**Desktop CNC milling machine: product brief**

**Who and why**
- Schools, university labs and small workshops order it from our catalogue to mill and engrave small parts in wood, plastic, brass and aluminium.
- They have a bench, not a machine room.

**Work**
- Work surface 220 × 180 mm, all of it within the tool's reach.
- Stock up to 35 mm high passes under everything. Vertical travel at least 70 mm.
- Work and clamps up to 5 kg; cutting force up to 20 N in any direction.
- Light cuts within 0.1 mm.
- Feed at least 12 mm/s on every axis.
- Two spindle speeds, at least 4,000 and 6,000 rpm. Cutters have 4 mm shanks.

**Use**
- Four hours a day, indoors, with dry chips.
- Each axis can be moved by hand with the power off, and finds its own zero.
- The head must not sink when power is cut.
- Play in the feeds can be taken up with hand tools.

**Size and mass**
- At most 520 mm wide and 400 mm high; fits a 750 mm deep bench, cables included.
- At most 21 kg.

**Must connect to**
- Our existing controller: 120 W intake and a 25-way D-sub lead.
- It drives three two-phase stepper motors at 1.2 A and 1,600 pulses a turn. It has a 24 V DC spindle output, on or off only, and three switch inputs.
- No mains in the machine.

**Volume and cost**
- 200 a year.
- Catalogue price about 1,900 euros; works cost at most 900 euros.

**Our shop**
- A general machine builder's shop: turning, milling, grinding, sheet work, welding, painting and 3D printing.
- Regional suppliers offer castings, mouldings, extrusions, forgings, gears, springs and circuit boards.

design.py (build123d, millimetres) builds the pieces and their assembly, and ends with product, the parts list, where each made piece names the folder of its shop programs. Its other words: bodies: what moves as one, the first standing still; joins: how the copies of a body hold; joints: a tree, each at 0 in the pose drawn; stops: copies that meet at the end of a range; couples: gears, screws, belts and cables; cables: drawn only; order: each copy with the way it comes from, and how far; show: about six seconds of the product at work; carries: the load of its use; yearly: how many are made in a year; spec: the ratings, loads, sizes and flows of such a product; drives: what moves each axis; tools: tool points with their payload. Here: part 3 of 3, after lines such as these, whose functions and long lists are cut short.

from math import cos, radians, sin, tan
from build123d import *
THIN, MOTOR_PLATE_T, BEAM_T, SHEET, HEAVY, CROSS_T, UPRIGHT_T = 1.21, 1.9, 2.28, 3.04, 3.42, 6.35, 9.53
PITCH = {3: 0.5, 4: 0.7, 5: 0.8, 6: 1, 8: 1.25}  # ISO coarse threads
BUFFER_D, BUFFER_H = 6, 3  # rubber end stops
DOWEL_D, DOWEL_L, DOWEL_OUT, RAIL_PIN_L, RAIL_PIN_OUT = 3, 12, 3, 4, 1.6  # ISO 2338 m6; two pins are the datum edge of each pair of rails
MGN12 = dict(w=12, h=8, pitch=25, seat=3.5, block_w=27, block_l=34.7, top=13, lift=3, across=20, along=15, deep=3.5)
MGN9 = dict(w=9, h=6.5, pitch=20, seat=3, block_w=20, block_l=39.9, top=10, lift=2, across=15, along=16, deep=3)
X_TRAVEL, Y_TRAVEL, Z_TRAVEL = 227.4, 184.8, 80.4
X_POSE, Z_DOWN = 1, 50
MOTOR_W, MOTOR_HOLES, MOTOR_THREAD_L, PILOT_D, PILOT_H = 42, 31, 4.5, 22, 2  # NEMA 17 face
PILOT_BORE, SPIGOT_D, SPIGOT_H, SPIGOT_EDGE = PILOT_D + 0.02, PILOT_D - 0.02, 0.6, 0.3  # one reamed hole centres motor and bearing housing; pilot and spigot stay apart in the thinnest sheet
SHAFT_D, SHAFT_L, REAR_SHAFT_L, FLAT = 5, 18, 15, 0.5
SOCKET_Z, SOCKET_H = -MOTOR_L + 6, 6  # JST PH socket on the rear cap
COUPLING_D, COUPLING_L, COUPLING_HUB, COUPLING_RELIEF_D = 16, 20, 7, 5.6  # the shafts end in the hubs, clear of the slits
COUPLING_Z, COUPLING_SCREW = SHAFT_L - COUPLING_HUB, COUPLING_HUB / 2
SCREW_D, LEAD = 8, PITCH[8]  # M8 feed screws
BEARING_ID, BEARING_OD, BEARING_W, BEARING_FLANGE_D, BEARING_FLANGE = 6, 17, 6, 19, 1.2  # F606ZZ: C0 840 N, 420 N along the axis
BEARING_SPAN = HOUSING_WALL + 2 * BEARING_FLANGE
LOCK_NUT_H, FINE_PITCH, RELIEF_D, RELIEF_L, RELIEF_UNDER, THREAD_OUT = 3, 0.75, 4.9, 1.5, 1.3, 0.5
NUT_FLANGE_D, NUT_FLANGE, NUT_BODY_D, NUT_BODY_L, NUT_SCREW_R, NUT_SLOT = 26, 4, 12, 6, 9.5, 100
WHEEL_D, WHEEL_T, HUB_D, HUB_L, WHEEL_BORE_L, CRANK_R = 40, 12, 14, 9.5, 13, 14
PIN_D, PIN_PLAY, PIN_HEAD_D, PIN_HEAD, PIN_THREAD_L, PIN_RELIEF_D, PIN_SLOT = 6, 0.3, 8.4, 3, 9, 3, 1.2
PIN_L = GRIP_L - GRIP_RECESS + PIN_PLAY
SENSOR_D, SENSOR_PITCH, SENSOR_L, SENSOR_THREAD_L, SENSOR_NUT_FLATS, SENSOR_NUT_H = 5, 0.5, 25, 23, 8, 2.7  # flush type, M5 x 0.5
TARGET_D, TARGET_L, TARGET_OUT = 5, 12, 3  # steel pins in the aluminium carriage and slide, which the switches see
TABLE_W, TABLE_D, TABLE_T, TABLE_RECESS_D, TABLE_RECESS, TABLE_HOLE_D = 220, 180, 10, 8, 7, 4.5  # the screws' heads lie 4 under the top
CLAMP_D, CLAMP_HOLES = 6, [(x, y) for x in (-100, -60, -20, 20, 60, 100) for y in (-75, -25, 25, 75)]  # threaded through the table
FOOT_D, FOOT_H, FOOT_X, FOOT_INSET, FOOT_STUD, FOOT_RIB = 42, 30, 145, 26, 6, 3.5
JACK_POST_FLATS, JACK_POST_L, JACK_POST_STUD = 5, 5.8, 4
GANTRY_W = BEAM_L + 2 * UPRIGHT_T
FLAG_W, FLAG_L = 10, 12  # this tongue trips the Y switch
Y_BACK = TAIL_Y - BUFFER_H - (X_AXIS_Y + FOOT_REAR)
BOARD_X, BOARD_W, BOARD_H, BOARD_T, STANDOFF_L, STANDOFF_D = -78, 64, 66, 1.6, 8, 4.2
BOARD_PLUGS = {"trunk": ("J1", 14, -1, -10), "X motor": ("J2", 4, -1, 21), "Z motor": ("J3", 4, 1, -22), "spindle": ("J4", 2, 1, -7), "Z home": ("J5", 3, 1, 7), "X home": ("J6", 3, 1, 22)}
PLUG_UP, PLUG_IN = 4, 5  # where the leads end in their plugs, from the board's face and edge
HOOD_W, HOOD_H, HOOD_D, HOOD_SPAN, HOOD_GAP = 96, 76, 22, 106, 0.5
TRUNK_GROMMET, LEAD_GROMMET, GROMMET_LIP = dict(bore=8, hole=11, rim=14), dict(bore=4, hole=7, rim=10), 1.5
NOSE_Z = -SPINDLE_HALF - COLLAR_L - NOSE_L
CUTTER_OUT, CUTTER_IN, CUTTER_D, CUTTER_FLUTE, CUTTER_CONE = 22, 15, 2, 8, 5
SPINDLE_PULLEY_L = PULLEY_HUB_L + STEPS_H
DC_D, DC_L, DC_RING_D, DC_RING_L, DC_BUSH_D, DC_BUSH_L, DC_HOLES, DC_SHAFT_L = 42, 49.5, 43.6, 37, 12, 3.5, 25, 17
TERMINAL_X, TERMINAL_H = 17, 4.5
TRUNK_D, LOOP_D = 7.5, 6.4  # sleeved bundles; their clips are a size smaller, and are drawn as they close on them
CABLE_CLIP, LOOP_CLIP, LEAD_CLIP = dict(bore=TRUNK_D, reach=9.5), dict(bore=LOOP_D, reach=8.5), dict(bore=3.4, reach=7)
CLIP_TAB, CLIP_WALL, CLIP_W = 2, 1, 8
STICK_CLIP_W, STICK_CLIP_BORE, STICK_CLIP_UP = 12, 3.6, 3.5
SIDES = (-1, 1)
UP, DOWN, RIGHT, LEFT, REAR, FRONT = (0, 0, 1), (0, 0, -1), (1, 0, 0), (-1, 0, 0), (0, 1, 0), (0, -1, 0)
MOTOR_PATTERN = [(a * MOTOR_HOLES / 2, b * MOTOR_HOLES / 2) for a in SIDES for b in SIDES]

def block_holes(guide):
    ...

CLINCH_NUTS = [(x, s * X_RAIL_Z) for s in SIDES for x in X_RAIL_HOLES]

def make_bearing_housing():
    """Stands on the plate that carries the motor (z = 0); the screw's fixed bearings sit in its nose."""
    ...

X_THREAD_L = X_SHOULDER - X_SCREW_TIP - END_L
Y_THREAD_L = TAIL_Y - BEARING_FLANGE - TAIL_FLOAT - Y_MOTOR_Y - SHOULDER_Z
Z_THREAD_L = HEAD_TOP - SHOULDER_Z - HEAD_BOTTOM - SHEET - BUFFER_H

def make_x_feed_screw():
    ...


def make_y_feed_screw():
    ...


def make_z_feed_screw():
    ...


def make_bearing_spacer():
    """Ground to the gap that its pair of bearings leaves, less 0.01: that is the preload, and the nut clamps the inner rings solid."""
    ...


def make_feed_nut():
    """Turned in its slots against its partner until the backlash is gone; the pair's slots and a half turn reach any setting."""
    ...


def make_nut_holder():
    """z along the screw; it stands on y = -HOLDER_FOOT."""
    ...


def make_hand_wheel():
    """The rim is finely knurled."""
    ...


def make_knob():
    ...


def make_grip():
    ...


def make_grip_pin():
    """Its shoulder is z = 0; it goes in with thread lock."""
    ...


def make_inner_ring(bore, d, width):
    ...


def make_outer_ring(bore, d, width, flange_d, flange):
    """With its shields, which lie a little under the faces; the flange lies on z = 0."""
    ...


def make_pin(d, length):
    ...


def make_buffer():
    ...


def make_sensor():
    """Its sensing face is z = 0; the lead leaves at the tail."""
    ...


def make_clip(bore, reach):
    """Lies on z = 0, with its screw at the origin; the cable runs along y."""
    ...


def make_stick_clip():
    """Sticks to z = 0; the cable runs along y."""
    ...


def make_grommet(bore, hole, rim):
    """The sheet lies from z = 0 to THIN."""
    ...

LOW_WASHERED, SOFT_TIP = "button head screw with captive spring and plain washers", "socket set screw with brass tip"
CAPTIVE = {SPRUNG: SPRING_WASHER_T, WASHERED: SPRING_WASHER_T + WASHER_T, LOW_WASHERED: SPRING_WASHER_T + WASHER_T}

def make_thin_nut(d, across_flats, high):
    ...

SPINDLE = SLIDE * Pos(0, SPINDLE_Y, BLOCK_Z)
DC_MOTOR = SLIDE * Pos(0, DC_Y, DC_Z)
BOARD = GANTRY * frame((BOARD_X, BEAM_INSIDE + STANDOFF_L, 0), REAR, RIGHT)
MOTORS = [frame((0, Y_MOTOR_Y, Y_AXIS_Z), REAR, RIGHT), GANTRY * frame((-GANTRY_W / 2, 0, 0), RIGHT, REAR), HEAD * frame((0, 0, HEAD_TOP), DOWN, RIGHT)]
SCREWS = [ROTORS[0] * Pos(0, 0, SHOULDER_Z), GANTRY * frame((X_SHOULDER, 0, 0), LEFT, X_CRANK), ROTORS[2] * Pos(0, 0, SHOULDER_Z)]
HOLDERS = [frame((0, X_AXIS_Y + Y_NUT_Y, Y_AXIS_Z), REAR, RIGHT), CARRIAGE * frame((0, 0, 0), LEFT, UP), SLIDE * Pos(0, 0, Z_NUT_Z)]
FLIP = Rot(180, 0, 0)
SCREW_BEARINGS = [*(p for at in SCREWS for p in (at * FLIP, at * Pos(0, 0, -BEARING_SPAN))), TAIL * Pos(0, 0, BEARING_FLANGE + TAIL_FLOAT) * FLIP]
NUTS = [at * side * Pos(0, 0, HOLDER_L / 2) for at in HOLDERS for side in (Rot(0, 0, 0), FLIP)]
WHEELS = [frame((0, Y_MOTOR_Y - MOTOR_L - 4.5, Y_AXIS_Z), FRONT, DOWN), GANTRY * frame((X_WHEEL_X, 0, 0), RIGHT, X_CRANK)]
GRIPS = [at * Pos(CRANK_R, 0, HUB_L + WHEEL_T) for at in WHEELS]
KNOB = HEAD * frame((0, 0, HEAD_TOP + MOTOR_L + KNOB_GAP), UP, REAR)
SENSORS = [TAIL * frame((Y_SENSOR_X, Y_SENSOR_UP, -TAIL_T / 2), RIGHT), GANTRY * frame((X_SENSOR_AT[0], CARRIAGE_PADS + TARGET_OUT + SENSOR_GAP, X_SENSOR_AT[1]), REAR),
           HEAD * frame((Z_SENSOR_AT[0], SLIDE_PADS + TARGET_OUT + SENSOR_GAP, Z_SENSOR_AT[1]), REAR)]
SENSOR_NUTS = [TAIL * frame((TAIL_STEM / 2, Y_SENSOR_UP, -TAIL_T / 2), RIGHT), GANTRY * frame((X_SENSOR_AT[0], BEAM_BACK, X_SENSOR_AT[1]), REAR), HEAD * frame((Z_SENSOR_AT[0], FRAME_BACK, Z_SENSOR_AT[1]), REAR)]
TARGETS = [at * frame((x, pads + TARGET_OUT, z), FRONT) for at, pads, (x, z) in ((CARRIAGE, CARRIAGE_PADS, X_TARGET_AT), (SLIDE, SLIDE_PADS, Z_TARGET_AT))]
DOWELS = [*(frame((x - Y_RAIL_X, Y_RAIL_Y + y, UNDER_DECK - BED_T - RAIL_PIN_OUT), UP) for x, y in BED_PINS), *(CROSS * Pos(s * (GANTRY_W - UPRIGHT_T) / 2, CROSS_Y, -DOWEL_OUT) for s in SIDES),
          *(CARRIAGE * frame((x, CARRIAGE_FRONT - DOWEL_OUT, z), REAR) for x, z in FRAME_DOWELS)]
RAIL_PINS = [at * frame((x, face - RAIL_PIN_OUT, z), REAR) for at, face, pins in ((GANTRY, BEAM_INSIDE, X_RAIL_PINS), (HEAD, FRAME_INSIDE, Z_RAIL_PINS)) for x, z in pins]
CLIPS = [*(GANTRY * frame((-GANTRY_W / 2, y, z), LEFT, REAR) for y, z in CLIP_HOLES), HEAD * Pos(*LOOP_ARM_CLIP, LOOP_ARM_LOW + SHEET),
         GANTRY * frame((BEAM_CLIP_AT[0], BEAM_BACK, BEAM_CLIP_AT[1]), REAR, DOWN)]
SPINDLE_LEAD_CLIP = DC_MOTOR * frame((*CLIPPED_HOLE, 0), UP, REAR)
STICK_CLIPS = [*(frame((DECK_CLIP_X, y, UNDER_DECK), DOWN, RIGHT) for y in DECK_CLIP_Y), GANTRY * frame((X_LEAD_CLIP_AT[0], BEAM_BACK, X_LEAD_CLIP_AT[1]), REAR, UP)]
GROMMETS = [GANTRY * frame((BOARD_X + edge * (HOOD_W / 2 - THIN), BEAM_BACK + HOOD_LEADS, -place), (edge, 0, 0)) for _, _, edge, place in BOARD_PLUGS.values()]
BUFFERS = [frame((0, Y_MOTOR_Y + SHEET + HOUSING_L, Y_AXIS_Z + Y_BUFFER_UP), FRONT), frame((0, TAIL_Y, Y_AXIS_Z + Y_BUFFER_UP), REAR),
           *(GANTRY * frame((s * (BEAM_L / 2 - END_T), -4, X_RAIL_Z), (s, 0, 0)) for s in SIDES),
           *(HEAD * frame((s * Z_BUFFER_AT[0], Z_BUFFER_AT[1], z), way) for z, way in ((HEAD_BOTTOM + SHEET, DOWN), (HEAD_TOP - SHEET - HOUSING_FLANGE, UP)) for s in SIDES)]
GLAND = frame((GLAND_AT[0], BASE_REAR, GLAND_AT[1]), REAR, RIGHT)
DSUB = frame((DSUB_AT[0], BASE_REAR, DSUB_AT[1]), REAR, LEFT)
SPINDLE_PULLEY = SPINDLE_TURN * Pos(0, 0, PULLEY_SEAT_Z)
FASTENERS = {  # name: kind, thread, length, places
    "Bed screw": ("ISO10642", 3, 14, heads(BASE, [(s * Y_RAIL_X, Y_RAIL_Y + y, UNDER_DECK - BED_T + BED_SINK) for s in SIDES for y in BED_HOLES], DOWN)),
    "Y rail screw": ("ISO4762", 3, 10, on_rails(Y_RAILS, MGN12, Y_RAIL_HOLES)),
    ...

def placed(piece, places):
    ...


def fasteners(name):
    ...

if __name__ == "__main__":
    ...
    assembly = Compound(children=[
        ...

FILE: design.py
        *placed(make_bearing_housing(), [at * Pos(0, 0, SHEET) for at in MOTORS[::2]]),  # Bearing housing
        SCREWS[0] * make_y_feed_screw(),  # Y lead screw-1
        SCREWS[1] * make_x_feed_screw(),  # X lead screw-1
        SCREWS[2] * make_z_feed_screw(),  # Z lead screw-1
        *placed(make_inner_ring(BEARING_ID, 9.5, BEARING_W), SCREW_BEARINGS),  # Feed bearing inner ring
        *placed(make_outer_ring(10, BEARING_OD, BEARING_W, BEARING_FLANGE_D, BEARING_FLANGE), SCREW_BEARINGS),  # Feed bearing outer ring
        *placed(make_bearing_spacer(), [at * Pos(0, 0, -BEARING_W) * FLIP for at in SCREWS]),  # Bearing spacer
        *placed(make_thin_nut(BEARING_ID, 10, LOCK_NUT_H), [*(at * Pos(0, 0, -BEARING_SPAN) * FLIP for at in SCREWS), SPINDLE_PULLEY * Pos(0, 0, SPINDLE_PULLEY_L)]),  # Preload nut, thread lock
        *placed(make_nut_holder(), HOLDERS),  # Nut holder
        *placed(make_feed_nut(), NUTS),  # Feed nut
        *placed(make_hand_wheel(), WHEELS),  # Hand wheel
        *placed(make_grip(), [at * Pos(0, 0, PIN_PLAY / 2) for at in GRIPS]),  # Grip
        *placed(make_grip_pin(), [at * Rot(0, 0, 45) for at in GRIPS]),  # Grip pin

        KNOB * make_knob(),  # Knob-1
        *placed(make_buffer(), BUFFERS),  # Buffer
        *placed(make_sensor(), SENSORS),  # Home switch
        *placed(make_thin_nut(SENSOR_D, SENSOR_NUT_FLATS, SENSOR_NUT_H), SENSOR_NUTS),  # Switch lock nut
        *placed(make_pin(TARGET_D, TARGET_L), TARGETS),  # Target pin
        *placed(make_pin(DOWEL_D, DOWEL_L), DOWELS),  # Dowel
        *placed(make_pin(DOWEL_D, RAIL_PIN_L), RAIL_PINS),  # Rail pin
        *placed(make_clip(**CABLE_CLIP), CLIPS[:2]),  # Cable clip
        *placed(make_clip(**LOOP_CLIP), CLIPS[2:]),  # Loop clip
        SPINDLE_LEAD_CLIP * make_clip(**LEAD_CLIP),  # Lead clip-1
        *placed(make_stick_clip(), STICK_CLIPS),  # Adhesive clip
        GROMMETS[0] * make_grommet(**TRUNK_GROMMET),  # Trunk grommet-1
        *placed(make_grommet(**LEAD_GROMMET), GROMMETS[1:]),  # Lead grommet
        *fasteners("Bed screw"),  # Bed screw
        *fasteners("Y rail screw"),  # Y rail screw
        *fasteners("Y block screw"),  # Y block screw
        *fasteners("Y bracket screw, thread lock"),  # Y bracket screw, thread lock
        *fasteners("Tail screw"),  # Tail screw
        *fasteners("Table screw, thread lock"),  # Table screw, thread lock
        *fasteners("Foot screw"),  # Foot screw
        *fasteners("Upright screw"),  # Upright screw
        *fasteners("Beam screw, thread lock"),  # Beam screw, thread lock
        *fasteners("X motor screw"),  # X motor screw
        *fasteners("X rail screw"),  # X rail screw
        *fasteners("X block screw"),  # X block screw
        *fasteners("Frame screw, thread lock"),  # Frame screw, thread lock
        *fasteners("Z rail screw"),  # Z rail screw
        *fasteners("Z block screw"),  # Z block screw
        *fasteners("Motor screw"),  # Motor screw
        *fasteners("Holder screw"),  # Holder screw
        *fasteners("Nut screw"),  # Nut screw
        *fasteners("Loop arm screw, thread lock"),  # Loop arm screw, thread lock
        *fasteners("Bracket screw, thread lock"),  # Bracket screw, thread lock
        *fasteners("Spindle block screw"),  # Spindle block screw
        *fasteners("Motor plate screw"),  # Motor plate screw
        *fasteners("Lead clip screw"),  # Lead clip screw
        *fasteners("Spindle motor screw, thread lock"),  # Spindle motor screw, thread lock
        *fasteners("Beam cover screw"),  # Beam cover screw
        *fasteners("Z cover screw"),  # Z cover screw
        *fasteners("Board screw"),  # Board screw
        *fasteners("Hood screw"),  # Hood screw
        *fasteners("Clip screw"),  # Clip screw
        *fasteners("Coupling set screw, thread lock"),  # Coupling set screw, thread lock
        *fasteners("Handle set screw, thread lock"),  # Handle set screw, thread lock
        *fasteners("Pulley set screw, thread lock"),  # Pulley set screw, thread lock
        *fasteners("Bearing set screw"),  # Bearing set screw
        *fasteners("Tool set screw"),  # Tool set screw
    ])


# ================================================================ product
def names(piece, *numbers):
    """Copies of a piece by number; all of a fastener's if none is given."""
    return [f"{piece}-{n}" for n in numbers or range(1, len(FASTENERS[piece][3]) + 1)]


def ones(*pieces):
    return [f"{piece}-1" for piece in pieces]


def spot(at, x=0, y=0, z=0):
    return [round(v, 3) for v in (at * Pos(x, y, z)).position]


def way(at, x=0, y=0, z=1):
    return [round(a - b, 3) for a, b in zip(spot(at, x, y, z), spot(at))]


def thread(d, start, end, male=False, pitch=None):
    return {"male": male, "d": d, "pitch": pitch or PITCH[d], "from": list(start), "to": list(end)}


def made(material, finish, **more):
    return {"material": material, "finish": finish, **more}


def bought(name, finish, material, grams, **more):
    return {"bought": name, "finish": finish, "material": material, "grams": grams, **more}


STEEL, SHEET_STEEL, ALUMINIUM, ACETAL, SHAFT_STEEL = "mild steel S235", "steel DC01", "aluminium 6061-T6", "acetal (POM)", "steel C45"
WHITE, BLACK = "#f4f6f7 paint", "blackened steel"
STEPPER = "NEMA 17 stepper motor 42 x 47, 1.8 deg, 1.2 A, 0.45 N m holding"
DC = "brushed DC motor 42 x 50, 24 V 12 W, 4800 rpm, 0.025 N m"
GUIDE_12, GUIDE_9 = "profile rail guide MGN12C, rail and carriage block", "profile rail guide MGN9H, rail and carriage block"
FEED_BEARING, SPINDLE_BEARING = "flanged ball bearing F606ZZ 6 x 17 x 6", "flanged ball bearing F688ZZ 8 x 16 x 5"


def block_threads(guide):
    return [thread(3, (u, v, guide["top"]), (u, v, guide["top"] - guide["deep"])) for u, v in block_holes(guide)]


def screw_threads(length):
    return [thread(SCREW_D, (0, 0, 0), (0, 0, length), male=True)]


MADE = {
    "Base shell": made(STEEL, WHITE),
    "Foot plate": made(STEEL, WHITE),
    "Rail bed": made(STEEL, BLACK),
    "Y motor bracket": made(STEEL, BLACK),
    "Tail block": made(ALUMINIUM, "aluminium"),
    "Table": made(ACETAL, "#f3f4f6 plastic", threads=[thread(CLAMP_D, (x, y, 0), (x, y, TABLE_T)) for x, y in CLAMP_HOLES]),
    "Cross plate": made(STEEL, BLACK),
    "Left upright": made(STEEL, WHITE),
    "Right upright": made(STEEL, WHITE),
    "Beam": made(SHEET_STEEL, WHITE),
    "Beam motor end": made(ALUMINIUM, "aluminium"),
    "Beam bearing end": made(ALUMINIUM, "aluminium"),
    "Beam cover": made(SHEET_STEEL, WHITE),
    "Junction board": made("FR4", "green plastic"),
    "Board hood": made(SHEET_STEEL, WHITE),
    "X carriage": made(ALUMINIUM, "black anodised aluminium"),
    "Z frame": made(STEEL, BLACK),
    "Z cover": made(SHEET_STEEL, WHITE),
    "Z slide": made(ALUMINIUM, "black anodised aluminium"),
    "Left spindle bracket": made(STEEL, WHITE),
    "Right spindle bracket": made(STEEL, WHITE),
    "Spindle block": made(ALUMINIUM, "aluminium"),
    "Spindle shaft": made(SHAFT_STEEL, "steel"),
    "Spindle pulley": made(ALUMINIUM, "aluminium"),
    "Motor plate": made(STEEL, BLACK),
    "Motor pulley": made(ALUMINIUM, "aluminium"),
    "Bearing housing": made(ALUMINIUM, "aluminium"),
    "Y lead screw": made(SHAFT_STEEL, "steel", threads=screw_threads(Y_THREAD_L)),
    "X lead screw": made(SHAFT_STEEL, "steel", threads=screw_threads(X_THREAD_L)),
    "Z lead screw": made(SHAFT_STEEL, "steel", threads=screw_threads(Z_THREAD_L)),
    "Bearing spacer": made("free-cutting steel 11SMnPb30", BLACK),
    "Nut holder": made(ALUMINIUM, "aluminium"),
    "Feed nut": made(ACETAL, "white plastic", threads=[thread(SCREW_D, (0, 0, -NUT_BODY_L), (0, 0, NUT_FLANGE))]),
    "Hand wheel": made(ALUMINIUM, "aluminium", threads=[thread(4, (CRANK_R, 0, HUB_L), (CRANK_R, 0, HUB_L + WHEEL_T))]),
    "Grip": made(ACETAL, "black plastic"),
    "Grip pin": made("free-cutting steel 11SMnPb30", BLACK, threads=[thread(4, (0, 0, -PIN_THREAD_L), (0, 0, -RELIEF_L), male=True)]),
    "Knob": made(ALUMINIUM, "aluminium"),
    "Loop arm": made(STEEL, BLACK),
}
BOUGHT = {
    "Foot": bought("ribbed rubber machine foot 42 x 30 with M6 stud", "black rubber", "rubber", 50, threads=[thread(FOOT_STUD, (0, 0, FOOT_H), (0, 0, FOOT_H + 6), male=True)]),
    "Y rail": bought(GUIDE_12, "steel", "steel", 190),
    "Y guide block": bought(GUIDE_12, "steel", "steel", 34, threads=block_threads(MGN12)),
    "X rail": bought(GUIDE_12, "steel", "steel", 208),
    "X guide block": bought(GUIDE_12, "steel", "steel", 34, threads=block_threads(MGN12)),
    "Z rail": bought(GUIDE_9, BLACK, "steel", 47),
    "Z guide block": bought(GUIDE_9, BLACK, "steel", 26, threads=block_threads(MGN9)),
    "Controller socket": bought("D-sub 25 panel connector, solder cups, 5 A", "zinc steel", "steel", 12),
    "Jack post": bought("D-sub jack post, 4-40 UNC inside, M3 x 4 stud", "nickel", "brass", 1, threads=[thread(3, (0, 0, 0), (0, 0, -JACK_POST_STUD), male=True)]),
    "Cable gland": bought("cable gland M16 x 1.5, long thread", "black plastic", "PA6", 7, threads=[thread(16, (0, 0, 0), (0, 0, -11.5), male=True, pitch=1.5)]),
    "Gland nut": bought("gland lock nut M16 x 1.5", "black plastic", "PA6", 1, threads=[thread(16, (0, 0, 0), (0, 0, 5), pitch=1.5)]),
    "Standoff": {"bought": f"STANDOFF M3x{STANDOFF_L}"},
    "Clinch nut": {"bought": "CLINCH M3"},
    "Dowel": {"bought": f"ISO2338 {DOWEL_D}x{DOWEL_L}"},
    "Rail pin": {"bought": f"ISO2338 {DOWEL_D}x{RAIL_PIN_L}"},
    "Target pin": {"bought": f"ISO2338 {TARGET_D}x{TARGET_L}"},
    "Wave washer": bought("wave spring washer 8.2 x 10.6, free height 1.5, 20 N at 0.8", "steel", "spring steel", 0.1),
    "Spindle bearing inner ring": bought(SPINDLE_BEARING, "steel", "steel", 1.5),
    "Spindle bearing outer ring": bought(SPINDLE_BEARING, "steel", "steel", 3),
    "Feed bearing inner ring": bought(FEED_BEARING, "steel", "steel", 2),
    "Feed bearing outer ring": bought(FEED_BEARING, "steel", "steel", 4.5),
    "Cutter": bought("carbide end mill 2 mm, 4 mm shank", "dark grey steel", "steel", 3),
    "Spindle motor can": bought(DC, "nickel", "steel", 165, threads=[thread(3, (0, s * DC_HOLES / 2, 0), (0, s * DC_HOLES / 2, 5)) for s in SIDES]),
    "Spindle motor bush": bought(DC, "brass", "brass", 6),
    "Spindle motor rotor": bought(DC, "steel", "steel", 95),
    "Belt": bought("round rubber belt 3.5 x 142, NBR 70 (ring JIS B 2401 P42)", "black rubber", "rubber NBR", 1.7),  # drawn as fitted, stretched 9% to 155: 4 N a strand
    "Stepper front cap": bought(STEPPER, "aluminium", "aluminium", 38, threads=[thread(3, (x, y, 0), (x, y, -MOTOR_THREAD_L)) for x, y in MOTOR_PATTERN]),
    "Stepper stator": bought(STEPPER, "#1c1c1e paint", "steel", 190),
    "Stepper rear cap": bought(STEPPER, "aluminium", "aluminium", 42),
    "Stepper socket": bought(STEPPER, "#e8e6dc plastic", "PA6", 1),
    "Stepper rotor": bought(STEPPER, "steel", "steel", 85),
    "X stepper rotor": bought(STEPPER, "steel", "steel", 83),
    "Coupling": bought("slit shaft coupling 16 x 20, bores 5 and 5", "aluminium", "aluminium", 9,
                       threads=[thread(3, (SHAFT_D / 2, 0, z), (COUPLING_D / 2, 0, z)) for z in (COUPLING_SCREW, COUPLING_L - COUPLING_SCREW)]),
    "Preload nut, thread lock": {"bought": f"ISO4035 M{BEARING_ID}x{FINE_PITCH}", "finish": "zinc steel"},
    "Buffer": {"bought": f"FOOT {BUFFER_D}x{BUFFER_H}"},
    "Home switch": bought("inductive proximity home switch M5 x 0.5 x 25, shielded (flush), range 1.5 mm, NPN, 24 V 15 mA", "stainless steel", "stainless steel", 3,
                          threads=[thread(SENSOR_D, (0, 0, 0), (0, 0, SENSOR_THREAD_L), male=True, pitch=SENSOR_PITCH)]),
    "Switch lock nut": {"bought": f"ISO4035 M{SENSOR_D}x{SENSOR_PITCH}", "finish": "stainless steel"},
    "Cable clip": bought("nylon P-clip, 7 mm, closed on a 7.5 mm cable", "white plastic", "PA6", 0.5),
    "Loop clip": bought("nylon P-clip, 6 mm, closed on a 6.4 mm sleeve", "white plastic", "PA6", 0.4),
    "Lead clip": bought("nylon P-clip for 3.2 mm cable", "black plastic", "PA6", 0.3),
    "Adhesive clip": bought("self-adhesive nylon cable clip 12 x 12 for 3.5 mm cable", "white plastic", "PA6", 0.4),
    "Trunk grommet": bought("split rubber grommet, bore 8, for an 11 mm hole", "black rubber", "rubber", 0.5),
    "Lead grommet": bought("split rubber grommet, bore 4, for a 7 mm hole", "black rubber", "rubber", 0.3),
}
BLACK_SCREWS = ("Foot screw", "Motor plate screw", "Lead clip screw", "Spindle motor screw, thread lock", "Frame screw, thread lock", "X block screw", "Z block screw", "Z rail screw")
for name, (kind, d, length, _) in FASTENERS.items():
    finish = BLACK if name in BLACK_SCREWS or kind in ("ISO4026", SOFT_TIP) else "stainless steel"
    under = [thread(d, (0, 0, 0), (0, 0, CAPTIVE.get(kind, 0) - length), male=True)]
    if kind == "truss":
        BOUGHT[name] = bought(f"truss head screw M{d}x{length}, cross recess, JIS B 1111", finish, "stainless steel", 0.6, threads=under)
    elif kind in (*CAPTIVE, SOFT_TIP):
        BOUGHT[name] = bought(kind.replace("screw", f"screw M{d}x{length}"), finish, "steel" if finish == BLACK else finish, 0.2 if kind == SOFT_TIP else 1, threads=under)
    else:
        BOUGHT[name] = {"bought": f"{kind} M{d}x{length}", "finish": finish}

Y, X, Z = 1, 2, 3  # copy numbers of the pieces that all three drives have
AXES = {Y: "Y", X: "X", Z: "Z"}
ROTOR = {Y: "Stepper rotor-1", X: "X stepper rotor-1", Z: "Stepper rotor-2"}


def pair(piece, n):
    return names(piece, 2 * n - 1, 2 * n)


def four(piece, n):
    return names(piece, *range(4 * n - 3, 4 * n + 1))


def stepper(n):
    return [f"Stepper {part}-{n}" for part in ("front cap", "stator", "rear cap", "socket")]


def nut_set(n):
    return [f"Nut holder-{n}", *pair("Feed nut", n), *four("Nut screw", n), *pair("Holder screw", n)]


def home(n):
    return [f"Home switch-{n}", f"Switch lock nut-{n}"]


def screw_set(n):
    return [f"{AXES[n]} lead screw-1", ROTOR[n], f"Coupling-{n}", *pair("Coupling set screw, thread lock", n), *pair("Feed bearing inner ring", n), f"Bearing spacer-{n}", f"Preload nut, thread lock-{n}", f"Handle set screw, thread lock-{n}"]


def all_of(*pieces):
    return [copy for piece in pieces for copy in names(piece)]


CLINCHED = names("Clinch nut", *range(1, len(CLINCH_NUTS) + 1))
LEAD_GROMMETS = names("Lead grommet", *range(1, len(GROMMETS)))
BODIES = {
    "base": ones("Base shell"),
    "gantry": [*ones("Cross plate", "Left upright", "Right upright", "Beam", "Beam motor end", "Beam bearing end", "Beam cover", "Junction board", "Board hood"), *four("Y guide block", 1),
               *pair("X rail", 1), *four("Standoff", 1), *nut_set(Y), *stepper(X), *home(X), *pair("Feed bearing outer ring", X), *pair("Buffer", 2), *pair("Cable clip", 1), "Loop clip-2", *names("Clip screw", 1, 2, 4),
               "Trunk grommet-1", *LEAD_GROMMETS, "Adhesive clip-4", *CLINCHED, *pair("Rail pin", 1), *pair("Dowel", 2),
               *all_of("Y block screw", "Foot screw", "Upright screw", "Beam screw, thread lock", "X motor screw", "X rail screw", "Beam cover screw", "Board screw", "Hood screw")],
    "carriage": [*ones("X carriage", "Z frame", "Z cover", "Loop arm", "Loop clip", "Target pin"), *four("X guide block", 1), *pair("Z rail", 1), *nut_set(X), *stepper(Z), *home(Z), "Bearing housing-2", *pair("Feed bearing outer ring", Z),
                 *four("Buffer", 2), *four("Motor screw", 2), "Clip screw-3", *pair("Rail pin", 2), *pair("Dowel", 3),
                 *all_of("X block screw", "Frame screw, thread lock", "Z rail screw", "Z cover screw", "Loop arm screw, thread lock")],
    "slide": [*ones("Z slide", "Left spindle bracket", "Right spindle bracket", "Spindle block", "Motor plate", "Spindle motor can", "Belt", "Lead clip", "Lead clip screw"), *pair("Z guide block", 1), *nut_set(Z), *pair("Spindle bearing outer ring", 1),
              *pair("Spindle motor bush", 1), "Target pin-2", *all_of("Z block screw", "Bracket screw, thread lock", "Spindle block screw", "Motor plate screw", "Spindle motor screw, thread lock", "Bearing set screw")],
    "Y screw": [*screw_set(Y), "Feed bearing inner ring-7", "Hand wheel-1", "Grip pin-1"],
    "X screw": [*screw_set(X), "Hand wheel-2", "Grip pin-2"],
    "Z screw": [*screw_set(Z), "Knob-1"],
    "Y grip": ["Grip-1"],
    "X grip": ["Grip-2"],
    "spindle rotor": ones("Spindle motor rotor", "Motor pulley", "Pulley set screw, thread lock"),
    "spindle": [*ones("Spindle shaft", "Spindle pulley", "Wave washer", "Cutter", "Tool set screw"), *pair("Spindle bearing inner ring", 1), "Pulley set screw, thread lock-2", "Preload nut, thread lock-4"],
}
RANGES = {"Y": [Y_BACK - Y_TRAVEL, Y_BACK], "X": [-X_TRAVEL / 2 - X_POSE, X_TRAVEL / 2 - X_POSE], "Z": [-Z_DOWN, Z_TRAVEL - Z_DOWN]}
CARRIED = {Y: ("base", "gantry", REAR), X: ("gantry", "carriage", RIGHT), Z: ("carriage", "slide", UP)}
BUFFER_SEATS = ["Bearing housing-1", "Tail block-1", "Beam motor end-1", "Beam bearing end-1", "Z frame-1", "Z frame-1", "Bearing housing-2", "Bearing housing-2"]
BEARING_SEATS = [*["Bearing housing-1"] * 2, *["Beam bearing end-1"] * 2, *["Bearing housing-2"] * 2]
PIN_SEATS = {"Dowel": ones("Rail bed", "Rail bed", "Left upright", "Right upright", "X carriage", "X carriage"), "Rail pin": ones("Beam", "Beam", "Z frame", "Z frame"), "Target pin": ones("X carriage", "Z slide")}
FAR_NUT = {Y: 1, X: 3, Z: 6}  # of each pair, the nut that is run on last and sets the backlash


def put(copies, direction=UP, travel=30):
    return {"put": [copies] if isinstance(copies, str) else copies, "from": list(direction), "travel": travel}


def first(copies):
    return {"put": [copies] if isinstance(copies, str) else copies}


def drive_in(name, *numbers):
    """One step for screws that go in the same way."""
    _, _, length, places = FASTENERS[name]
    return put(names(name, *numbers), way(places[numbers[0] - 1 if numbers else 0]), length + 5)


def feed_bearing(k):
    return put([f"Feed bearing inner ring-{k}", f"Feed bearing outer ring-{k}"], way(SCREW_BEARINGS[k - 1], z=-1), 50)


def nut_group(n):
    k = 4 * n - 1 - FAR_NUT[n]
    return {"group": f"{AXES[n]} nut", "steps": [first(f"Nut holder-{n}"), put(f"Feed nut-{k}", way(NUTS[k - 1]), 10), drive_in("Nut screw", 2 * k - 1, 2 * k)]}


def screw_steps(n):
    """Each bearing is pressed in by its flange and slides on the journal. The second feed nut is run up to the holder, eased until it turns with slight drag, and only then screwed on."""
    ahead, behind, k = way(SCREWS[n - 1]), way(SCREWS[n - 1], z=-1), FAR_NUT[n]
    return [feed_bearing(2 * n - 1), put(f"{AXES[n]} lead screw-1", ahead, 60), put(f"Bearing spacer-{n}", behind, 50), feed_bearing(2 * n), put(f"Preload nut, thread lock-{n}", behind, 50),
            put(f"@{AXES[n]} nut", ahead, 200), put(f"Feed nut-{k}", ahead, 200), drive_in("Nut screw", 2 * k - 1, 2 * k)]  # the nuts are run on along the thread


def motor_group(n):
    return {"group": f"{AXES[n]} motor", "steps": [first([*stepper(n), ROTOR[n]]), put(f"Coupling-{n}", way(MOTORS[n - 1]), 15), drive_in("Coupling set screw, thread lock", 2 * n - 1)]}


def wheel_steps(n):
    out = way(WHEELS[n - 1])
    return [put(f"Hand wheel-{n}", out), drive_in("Handle set screw, thread lock", n), put(f"Grip-{n}", out, 10), put(f"Grip pin-{n}", out, 35)]


def home_steps(n):
    return [put(copy, way(SENSORS[n - 1])) for copy in home(n)]


def clip_steps(clips, *numbers):
    return [put(clips, way(CLIPS[numbers[0] - 1]), 15), drive_in("Clip screw", *numbers)]


def guide_steps(axis, blocks, direction):
    return [put([f"{axis} rail-{k + 1}", *names(f"{axis} guide block", *range(k * blocks + 1, (k + 1) * blocks + 1))], direction, 70) for k in range(2)]


def past_blocks(step, blocks, shift):
    """The guide blocks are slid along their rails to uncover the screws."""
    return {**step, "aside": {block: list(shift) for block in blocks}}


# Of each pair of rails, one is pushed against its pins and screwed down. The other is only snugged, follows the carriage from end to end, and is tightened then.
# The feed nuts too are only snugged on the bench. With its drive in place, each axis is run up to its fixed bearings, where the nuts find the screw's line; it is backed off as far as a key needs, and they are tightened.
ORDER = [
    *(nut_group(n) for n in AXES), *(motor_group(n) for n in AXES),
    {"group": "Y drive", "steps": [
        first("Bearing housing-1"), *screw_steps(Y), put("Y motor bracket-1", FRONT, 50), put("@Y motor", FRONT, 45), drive_in("Motor screw", 1, 2, 3, 4), drive_in("Coupling set screw, thread lock", 2),
        put(["Feed bearing inner ring-7", "Feed bearing outer ring-7"], REAR, 15), put("Tail block-1", REAR, 15), *home_steps(Y), put("Buffer-1", REAR, 10), put("Buffer-2", FRONT, 8)]},
    {"group": "carriage", "steps": [first("X carriage-1"), put("Target pin-1", REAR, 15), put(pair("Dowel", 3), FRONT, 15)]},
    {"group": "slide", "steps": [first("Z slide-1"), put("Target pin-2", REAR, 15)]},
    {"group": "X drive", "steps": [
        first("Beam bearing end-1"), put("Buffer-4", LEFT, 10), *screw_steps(X), put("@carriage", FRONT, 30), drive_in("Holder screw", 3, 4)]},
    {"group": "left side", "steps": [first("Left upright-1"), put("@X motor", LEFT, 45), drive_in("X motor screw"), *clip_steps(pair("Cable clip", 1), 1, 2)]},
    {"group": "gantry", "steps": [
        first("Beam-1"), put(four("Standoff", 1), FRONT, 15), put(CLINCHED, REAR, 5), put(pair("Rail pin", 1), FRONT, 8), *guide_steps("X", 2, FRONT), drive_in("X rail screw", *range(1, 8), 11, 12),
        put("@X drive", FRONT, 60), drive_in("X block screw"), drive_in("X rail screw", 8, 9, 10, 13, 14), *home_steps(X),
        put("Beam motor end-1", LEFT, 20), put("Buffer-3", RIGHT, 8), drive_in("Beam screw, thread lock"),
        put("@left side", LEFT, 45), drive_in("Upright screw", 1, 2, 3, 4), drive_in("Coupling set screw, thread lock", 4), put("Right upright-1", RIGHT), drive_in("Upright screw", 5, 6, 7, 8),
        put("Beam cover-1", FRONT, 15), drive_in("Beam cover screw"), *wheel_steps(X),
        put("Junction board-1", REAR, 15), drive_in("Board screw"), put("Board hood-1", REAR, 25), drive_in("Hood screw"),
        put(["Trunk grommet-1", LEAD_GROMMETS[0]], LEFT, 10), put(LEAD_GROMMETS[1:], RIGHT, 10), *clip_steps("Loop clip-2", 4), put("Adhesive clip-4", REAR, 10), put(pair("Dowel", 2), DOWN, 15)]},
    {"group": "Z screw", "steps": [first("Bearing housing-2"), *screw_steps(Z), put(pair("Buffer", 4), DOWN, 10)]},
    {"group": "Z unit", "steps": [
        first("Z frame-1"), put(pair("Rail pin", 2), FRONT, 8), *guide_steps("Z", 1, FRONT), drive_in("Z rail screw", 6, 8),
        past_blocks(drive_in("Z rail screw", 1, 3, 5, 7), pair("Z guide block", 1), (0, 0, 45)), put(pair("Buffer", 3), UP, 10),
        {"put": ["@Z screw"], "path": [[0, 0, -SPIGOT_H - 0.5], [0, -60, 0]]}, put("@Z motor", UP, 45), drive_in("Motor screw", 5, 6, 7, 8), drive_in("Coupling set screw, thread lock", 6),
        put("@slide", FRONT, 45), drive_in("Z block screw"), drive_in("Z rail screw", 2, 4), drive_in("Holder screw", 5, 6), *home_steps(Z),
        put("Loop arm-1", REAR, 10), drive_in("Loop arm screw, thread lock"), *clip_steps("Loop clip-1", 3), put("Knob-1", UP, 20), drive_in("Handle set screw, thread lock", 3)]},
    {"group": "shaft", "steps": [first("Spindle shaft-1"), put(ones("Spindle bearing inner ring", "Spindle bearing outer ring"), UP, 95)]},  # pressed on by its inner ring
    {"group": "spindle", "steps": [
        first("Spindle block-1"), put("@shaft", DOWN, 95), put(["Spindle bearing inner ring-2", "Spindle bearing outer ring-2"], UP, 35), put("Wave washer-1", UP),
        put("Spindle pulley-1", UP), put("Preload nut, thread lock-4", UP, 10), drive_in("Pulley set screw, thread lock", 2), drive_in("Bearing set screw")]},
    {"group": "spindle motor", "steps": [
        first([*ones("Spindle motor can", "Spindle motor rotor"), *pair("Spindle motor bush", 1)]), put("Motor plate-1", DOWN, 25), drive_in("Spindle motor screw, thread lock"),
        put("Motor pulley-1", DOWN, 20), drive_in("Pulley set screw, thread lock", 1)]},
    first("Base shell-1"), put(four("Foot plate", 1), DOWN, 20), put(pair("Rail bed", 1), DOWN, 70), drive_in("Bed screw"), put(pair("Dowel", 1), DOWN, 15), *guide_steps("Y", 2, DOWN), drive_in("Y rail screw", 1, 2, 4, 5, 6, 8),
    past_blocks(drive_in("Y rail screw", 3, 9), names("Y guide block", 2, 4), (0, -20, 0)),
    put("Cable gland-1", REAR, 20), put("Gland nut-1", FRONT, 12), put("Controller socket-1", REAR, 15), put(pair("Jack post", 1), REAR, 10), put(names("Adhesive clip", 1, 2, 3), DOWN, 10),
    {"put": ["Cross plate-1"], "path": [[0, -FLAG_L, 0], [GANTRY_W + 5, 0, 0]]}, drive_in("Y block screw"), drive_in("Y rail screw", 7, 10, 11, 12),
    put("@Y drive", DOWN, 70), drive_in("Y bracket screw, thread lock"), drive_in("Holder screw", 1, 2), drive_in("Tail screw"), *wheel_steps(Y), put(four("Foot", 1), DOWN, 20),
    put("Table-1"), drive_in("Table screw, thread lock"), put("@gantry", UP, 50), drive_in("Foot screw"),
    put("@Z unit", FRONT, 100), put(names("Frame screw, thread lock"), FRONT, 55), put("Z cover-1", FRONT, 45), drive_in("Z cover screw", 1, 2), drive_in("Z cover screw", 3, 4),
    put(ones("Left spindle bracket", "Right spindle bracket"), FRONT, 20), drive_in("Bracket screw, thread lock"), put("@spindle", FRONT, 100), drive_in("Spindle block screw"),
    put("@spindle motor", UP), drive_in("Motor plate screw"), put("Lead clip-1", UP, 10), drive_in("Lead clip screw"),
    {"put": ["Belt-1"], "in_place": "wound"},  # the endless belt is stretched over the pulleys' rims
    put("Cutter-1", DOWN, 20), drive_in("Tool set screw"),
]


def cable(d, finish, *through):
    return {"d": d, "finish": finish, "through": [[body, list(at), list(heading)] for body, at, heading in through]}


def socket_of(n):
    return spot(MOTORS[n - 1], 0, -MOTOR_W / 2 - SOCKET_H, SOCKET_Z)


def plug(name, along=0):
    _, _, edge, place = BOARD_PLUGS[name]
    return spot(BOARD, edge * (BOARD_W / 2 - PLUG_IN), place + along, BOARD_T + PLUG_UP)


def held(body, middle, heading):
    """A cable runs straight through its clip."""
    return [(body, [a + s * CLIP_W / 2 * b for a, b in zip(middle, heading)], heading) for s in SIDES]


def in_clip(k, dx=0, dz=0):
    clip = CABLE_CLIP if k < 2 else LOOP_CLIP
    return spot(CLIPS[k], clip["reach"] + dx, 0, clip["bore"] / 2 + CLIP_WALL + dz)


def stuck(k):
    return spot(STICK_CLIPS[k], z=STICK_CLIP_UP)


def into_hood(name, along=0):
    """Through the grommet, and straight on into the plug."""
    end, edge = plug(name, along), BOARD_PLUGS[name][2]
    return [("gantry", (BOARD_X + edge * (HOOD_W / 2 + 3), *end[1:]), (-edge, 0, 0)), ("gantry", end, (-edge, 0, 0))]


def head_loop(a=0, b=0):
    """From the clip on the head's arm down behind the beam, in a loop that stays above the beam's underside, to the beam's clip; a, b: the place in the sleeve."""
    x, y, z = in_clip(2)
    return [*held("carriage", in_clip(2, a, b), REAR), ("carriage", (x + a, y + 30 + b, z - 28), DOWN), ("gantry", (30 + a, 258 + b, 182), (0.4, -0.1, -1)),
            ("gantry", (52 + a, 234, 150 - b), (0.4, -1, 0)), ("gantry", (56 + a, 211 - b, 173), UP), *held("gantry", in_clip(3, -a, -b), LEFT)]


def tail_of(n):
    return spot(SENSORS[n - 1], z=SENSOR_L)


def spindle_lead(s, finish):
    """It arches over the Z frame, and stays clear of its edges with the slide at the bottom."""
    terminal = spot(DC_MOTOR, s * TERMINAL_X, 0, DC_L + TERMINAL_H)
    clipped = spot(SPINDLE_LEAD_CLIP, LEAD_CLIP["reach"] + 0.8 * s, 0, LEAD_CLIP["bore"] / 2 + CLIP_WALL)
    return cable(1.6, finish, ("slide", terminal, (0, 0.8, 0.6)), ("slide", spot(DC_MOTOR, s, 30, 30), DOWN), *held("slide", clipped, LEFT), ("slide", spot(DC_MOTOR, -38, 32 + s, 20), UP),
                 ("carriage", (-38 + s, 125, 342), REAR), ("carriage", (-14 + s, 190, 290), (0.4, 0.7, -0.6)), *head_loop(-0.7, 1.9 * s), *into_hood("spindle", 0.85 * s))


CUPS = spot(DSUB, 0, 0, -9)

# The controller (100 V AC, 120 W, with the stop terminal that cuts all drivers) is a case of its own; it plugs into the D-sub.
#   24 V, 5 A from the controller's adapter feeds its three stepper drivers, its spindle output and, limited to 0.5 A, its sensor output.
#   Y stepper   driver Y, 1.2 A a phase    D-sub 1 to 4, 4 x 0.3 mm2 under the deck
#   X stepper   driver X, 1.2 A a phase    D-sub 5 to 8, trunk, J1.1 to 4, J2
#   Z stepper   driver Z, 1.2 A a phase    D-sub 9 to 12, trunk, J1.11 to 14, J3, head loop
#   Spindle     high-side output, 24 V 1 A (3 A at the start), dead when off    D-sub 14 and 15, trunk, J1.9 and 10, fuse F2 (2 A slow), J4 with freewheel diode, head loop
#   Home X, Z   NPN inputs, 24 V 15 mA each    D-sub 16 to 19, trunk, J1.5 to 8, resettable fuse F1 (0.2 A), J6 and J5
#   Home Y      NPN input, 24 V 15 mA    D-sub 20 to 22
#   The frame is bonded to the controller through the D-sub's shell and jack posts; no mains enters the machine.
# The loops are cut for the far ends of travel and keep their length; they are given by a few points only
CABLES = [
    cable(3.5, "black rubber", ("base", socket_of(Y), UP), ("base", (3.5, -130, 66.8), (1, 0, 1)), ("base", (12, -130, 70.3), RIGHT), ("base", (68, -96, 66), (0.2, 1, 0)),
          *(p for k in range(3) for p in held("base", stuck(k), REAR)), ("base", (CUPS[0] + 11, *CUPS[1:]), REAR)),
    cable(2.4, "grey rubber", ("base", tail_of(Y), RIGHT), ("base", (22, 214, 52), (0.1, -0.6, 0.8)), ("base", (31, 204, 58), RIGHT), ("base", (CUPS[0] - 14, *CUPS[1:]), REAR)),
    cable(TRUNK_D, "black fabric", ("base", CUPS, FRONT), ("base", (18, 177, 58), LEFT), ("base", (-30, 177, 58), LEFT), ("base", spot(GLAND, 0, 0, -12), REAR), ("base", spot(GLAND, 0, 0, 26), REAR),
          ("base", (-135, 385, 10), LEFT), ("base", (-198, 280, 12), FRONT), *held("gantry", in_clip(1), UP), *held("gantry", in_clip(0), UP), ("gantry", (-186, 223.5, 167), (0.3, 0.1, 1)),
          ("gantry", (-162, 220, 194), (1, -0.25, 0.4)), *into_hood("trunk")),
    cable(3.5, "black rubber", ("gantry", socket_of(X), DOWN), ("gantry", (-225, 203, 145), REAR), ("gantry", (-196, 236, 150), RIGHT), *into_hood("X motor")),
    cable(2.4, "grey rubber", ("gantry", tail_of(X), REAR), ("gantry", (129.5, 226, 224), DOWN), ("gantry", (118, 212, 182), (-0.6, -0.3, -0.7)), *held("gantry", stuck(3), LEFT), *into_hood("X home")),
    cable(3.5, "black rubber", ("carriage", socket_of(Z), REAR), ("carriage", (2, 184, 305), (0, 0.2, -1)), *head_loop(1.2), *into_hood("Z motor")),
    cable(2.4, "grey rubber", ("carriage", tail_of(Z), REAR), ("carriage", (-14, 198, 268), (0.7, 0.7, 0)), *head_loop(-1.75), *into_hood("Z home")),
    cable(LOOP_D, "black fabric", *head_loop()),  # the braided sleeve, which both clips grip
    spindle_lead(-1, "black plastic"),
    spindle_lead(1, "red plastic"),
]

# M8 in acetal takes 1.0 N mm a newton when greased and 1.5 when run dry; the steppers give 0.2 N m at 720 rpm and 0.4 at the start.
# A cut asks 20 N, at which the nut's flanks see 0.05 MPa m/s; full thrust comes only in a stall, when they hardly slide.
FEED = dict(rated=130, peak=260, speed=15)
product = {
    "name": "Desktop CNC milling machine, three-axis gantry",
    "yearly": 200,
    "pieces": {**{name: {"folder": name.lower().replace(" ", "_"), **piece} for name, piece in MADE.items()}, **BOUGHT},
    "bodies": BODIES,
    "joins": [
        *([plate, "Base shell-1", "weld"] for plate in four("Foot plate", 1)),  # MIG fillets from below
        *([nut, "Beam-1", "press"] for nut in (*four("Standoff", 1), *CLINCHED)),
        *([f"{pin}-{k}", seat, "press"] for pin, seats in PIN_SEATS.items() for k, seat in enumerate(seats, 1)),
        *([f"Buffer-{k}", seat, "glue"] for k, seat in enumerate(BUFFER_SEATS, 1)),  # self-adhesive, as are the next
        *([f"Adhesive clip-{k}", seat, "glue"] for k, seat in enumerate([*["Base shell-1"] * 3, "Beam-1"], 1)),
        *([f"Feed bearing outer ring-{k}", seat, "press"] for k, seat in enumerate(BEARING_SEATS, 1)),
        ["Feed bearing inner ring-7", "Y lead screw-1", "press"],
        ["Spindle bearing inner ring-1", "Spindle shaft-1", "press"],
    ],
    "joints": [
        *({"name": AXES[n], "type": "slide", "on": on, "moves": moves, "at": spot(HOLDERS[n - 1]), "axis": list(axis), "range": RANGES[AXES[n]]} for n, (on, moves, axis) in CARRIED.items()),
        *({"name": f"{AXES[n]} screw", "type": "hinge", "on": on, "moves": f"{AXES[n]} screw", "at": spot(SCREWS[n - 1]), "axis": list(axis)} for n, (on, _, axis) in CARRIED.items()),
        *({"name": f"{AXES[n]} grip", "type": "hinge", "on": f"{AXES[n]} screw", "moves": f"{AXES[n]} grip", "at": spot(GRIPS[n - 1], z=PIN_L / 2), "axis": way(GRIPS[n - 1])} for n in (Y, X)),
        {"name": "spindle rotor", "type": "hinge", "on": "slide", "moves": "spindle rotor", "at": spot(DC_MOTOR), "axis": list(UP)},
        {"name": "spindle", "type": "hinge", "on": "slide", "moves": "spindle", "at": spot(SPINDLE), "axis": list(UP)},
    ],
    "couples": [
        *({"follows": f"{axis} screw", "drive": axis, "ratio": -360 / LEAD, "between": [f"{axis} lead screw-1", nut]} for n, axis in AXES.items() for nut in pair("Feed nut", n)),
        {"follows": "spindle rotor", "drive": "spindle", "between": ["Motor pulley-1", "Spindle pulley-1"], "belt": "Belt-1"},
    ],
    "stops": [{"joint": axis, "at": at, "between": [mover, f"Buffer-{k}"]}
              for axis, mover, buffers in (("Y", "Cross plate-1", (1, 2)), ("X", "X carriage-1", (3, 4)), ("Z", "Z slide-1", (5, 7))) for at, k in zip(RANGES[axis], buffers)],
    "drives": [
        *({"joint": axis, "by": [f"Stepper stator-{n}", ROTOR[n]], **FEED} for n, axis in AXES.items()),
        {"joint": "spindle", "by": ["Spindle motor can-1", "Spindle motor rotor-1"], "rated": 0.021, "peak": 0.07, "speed": 4800 * 6},  # the belt takes 0.004, and slips at 0.07
    ],
    "tools": [{"on": "Cutter-1", "at": spot(SPINDLE, z=NOSE_Z - CUTTER_OUT), "payload_kg": 2}],
    "carries": [{"on": ["Table-1"], "newtons": 50}],
    "cables": CABLES,
    "order": ORDER,
    "show": [
        {"move": {"X": -95, "Y": -30, "Z": 15, "spindle": -720}, "seconds": 1.2},
        {"move": {"Z": -45, "spindle": -1440}, "seconds": 0.9},
        {"move": {"Y": -165, "spindle": -2520}, "seconds": 1.3, "steady": True},
        {"move": {"X": 95, "spindle": -3960}, "seconds": 1.6, "steady": True},
        {"move": {"Z": 0, "spindle": -4680}, "seconds": 0.7},
        {"move": {"X": 0, "Y": 0, "spindle": -5040}, "seconds": 1.2},
    ],
    "spec": {"grams": 18700, "size": [458.5, None, 354.6], "volts": 24, "watts": 120},  # 120 W is the controller's intake; the machine itself takes about 55 W
}
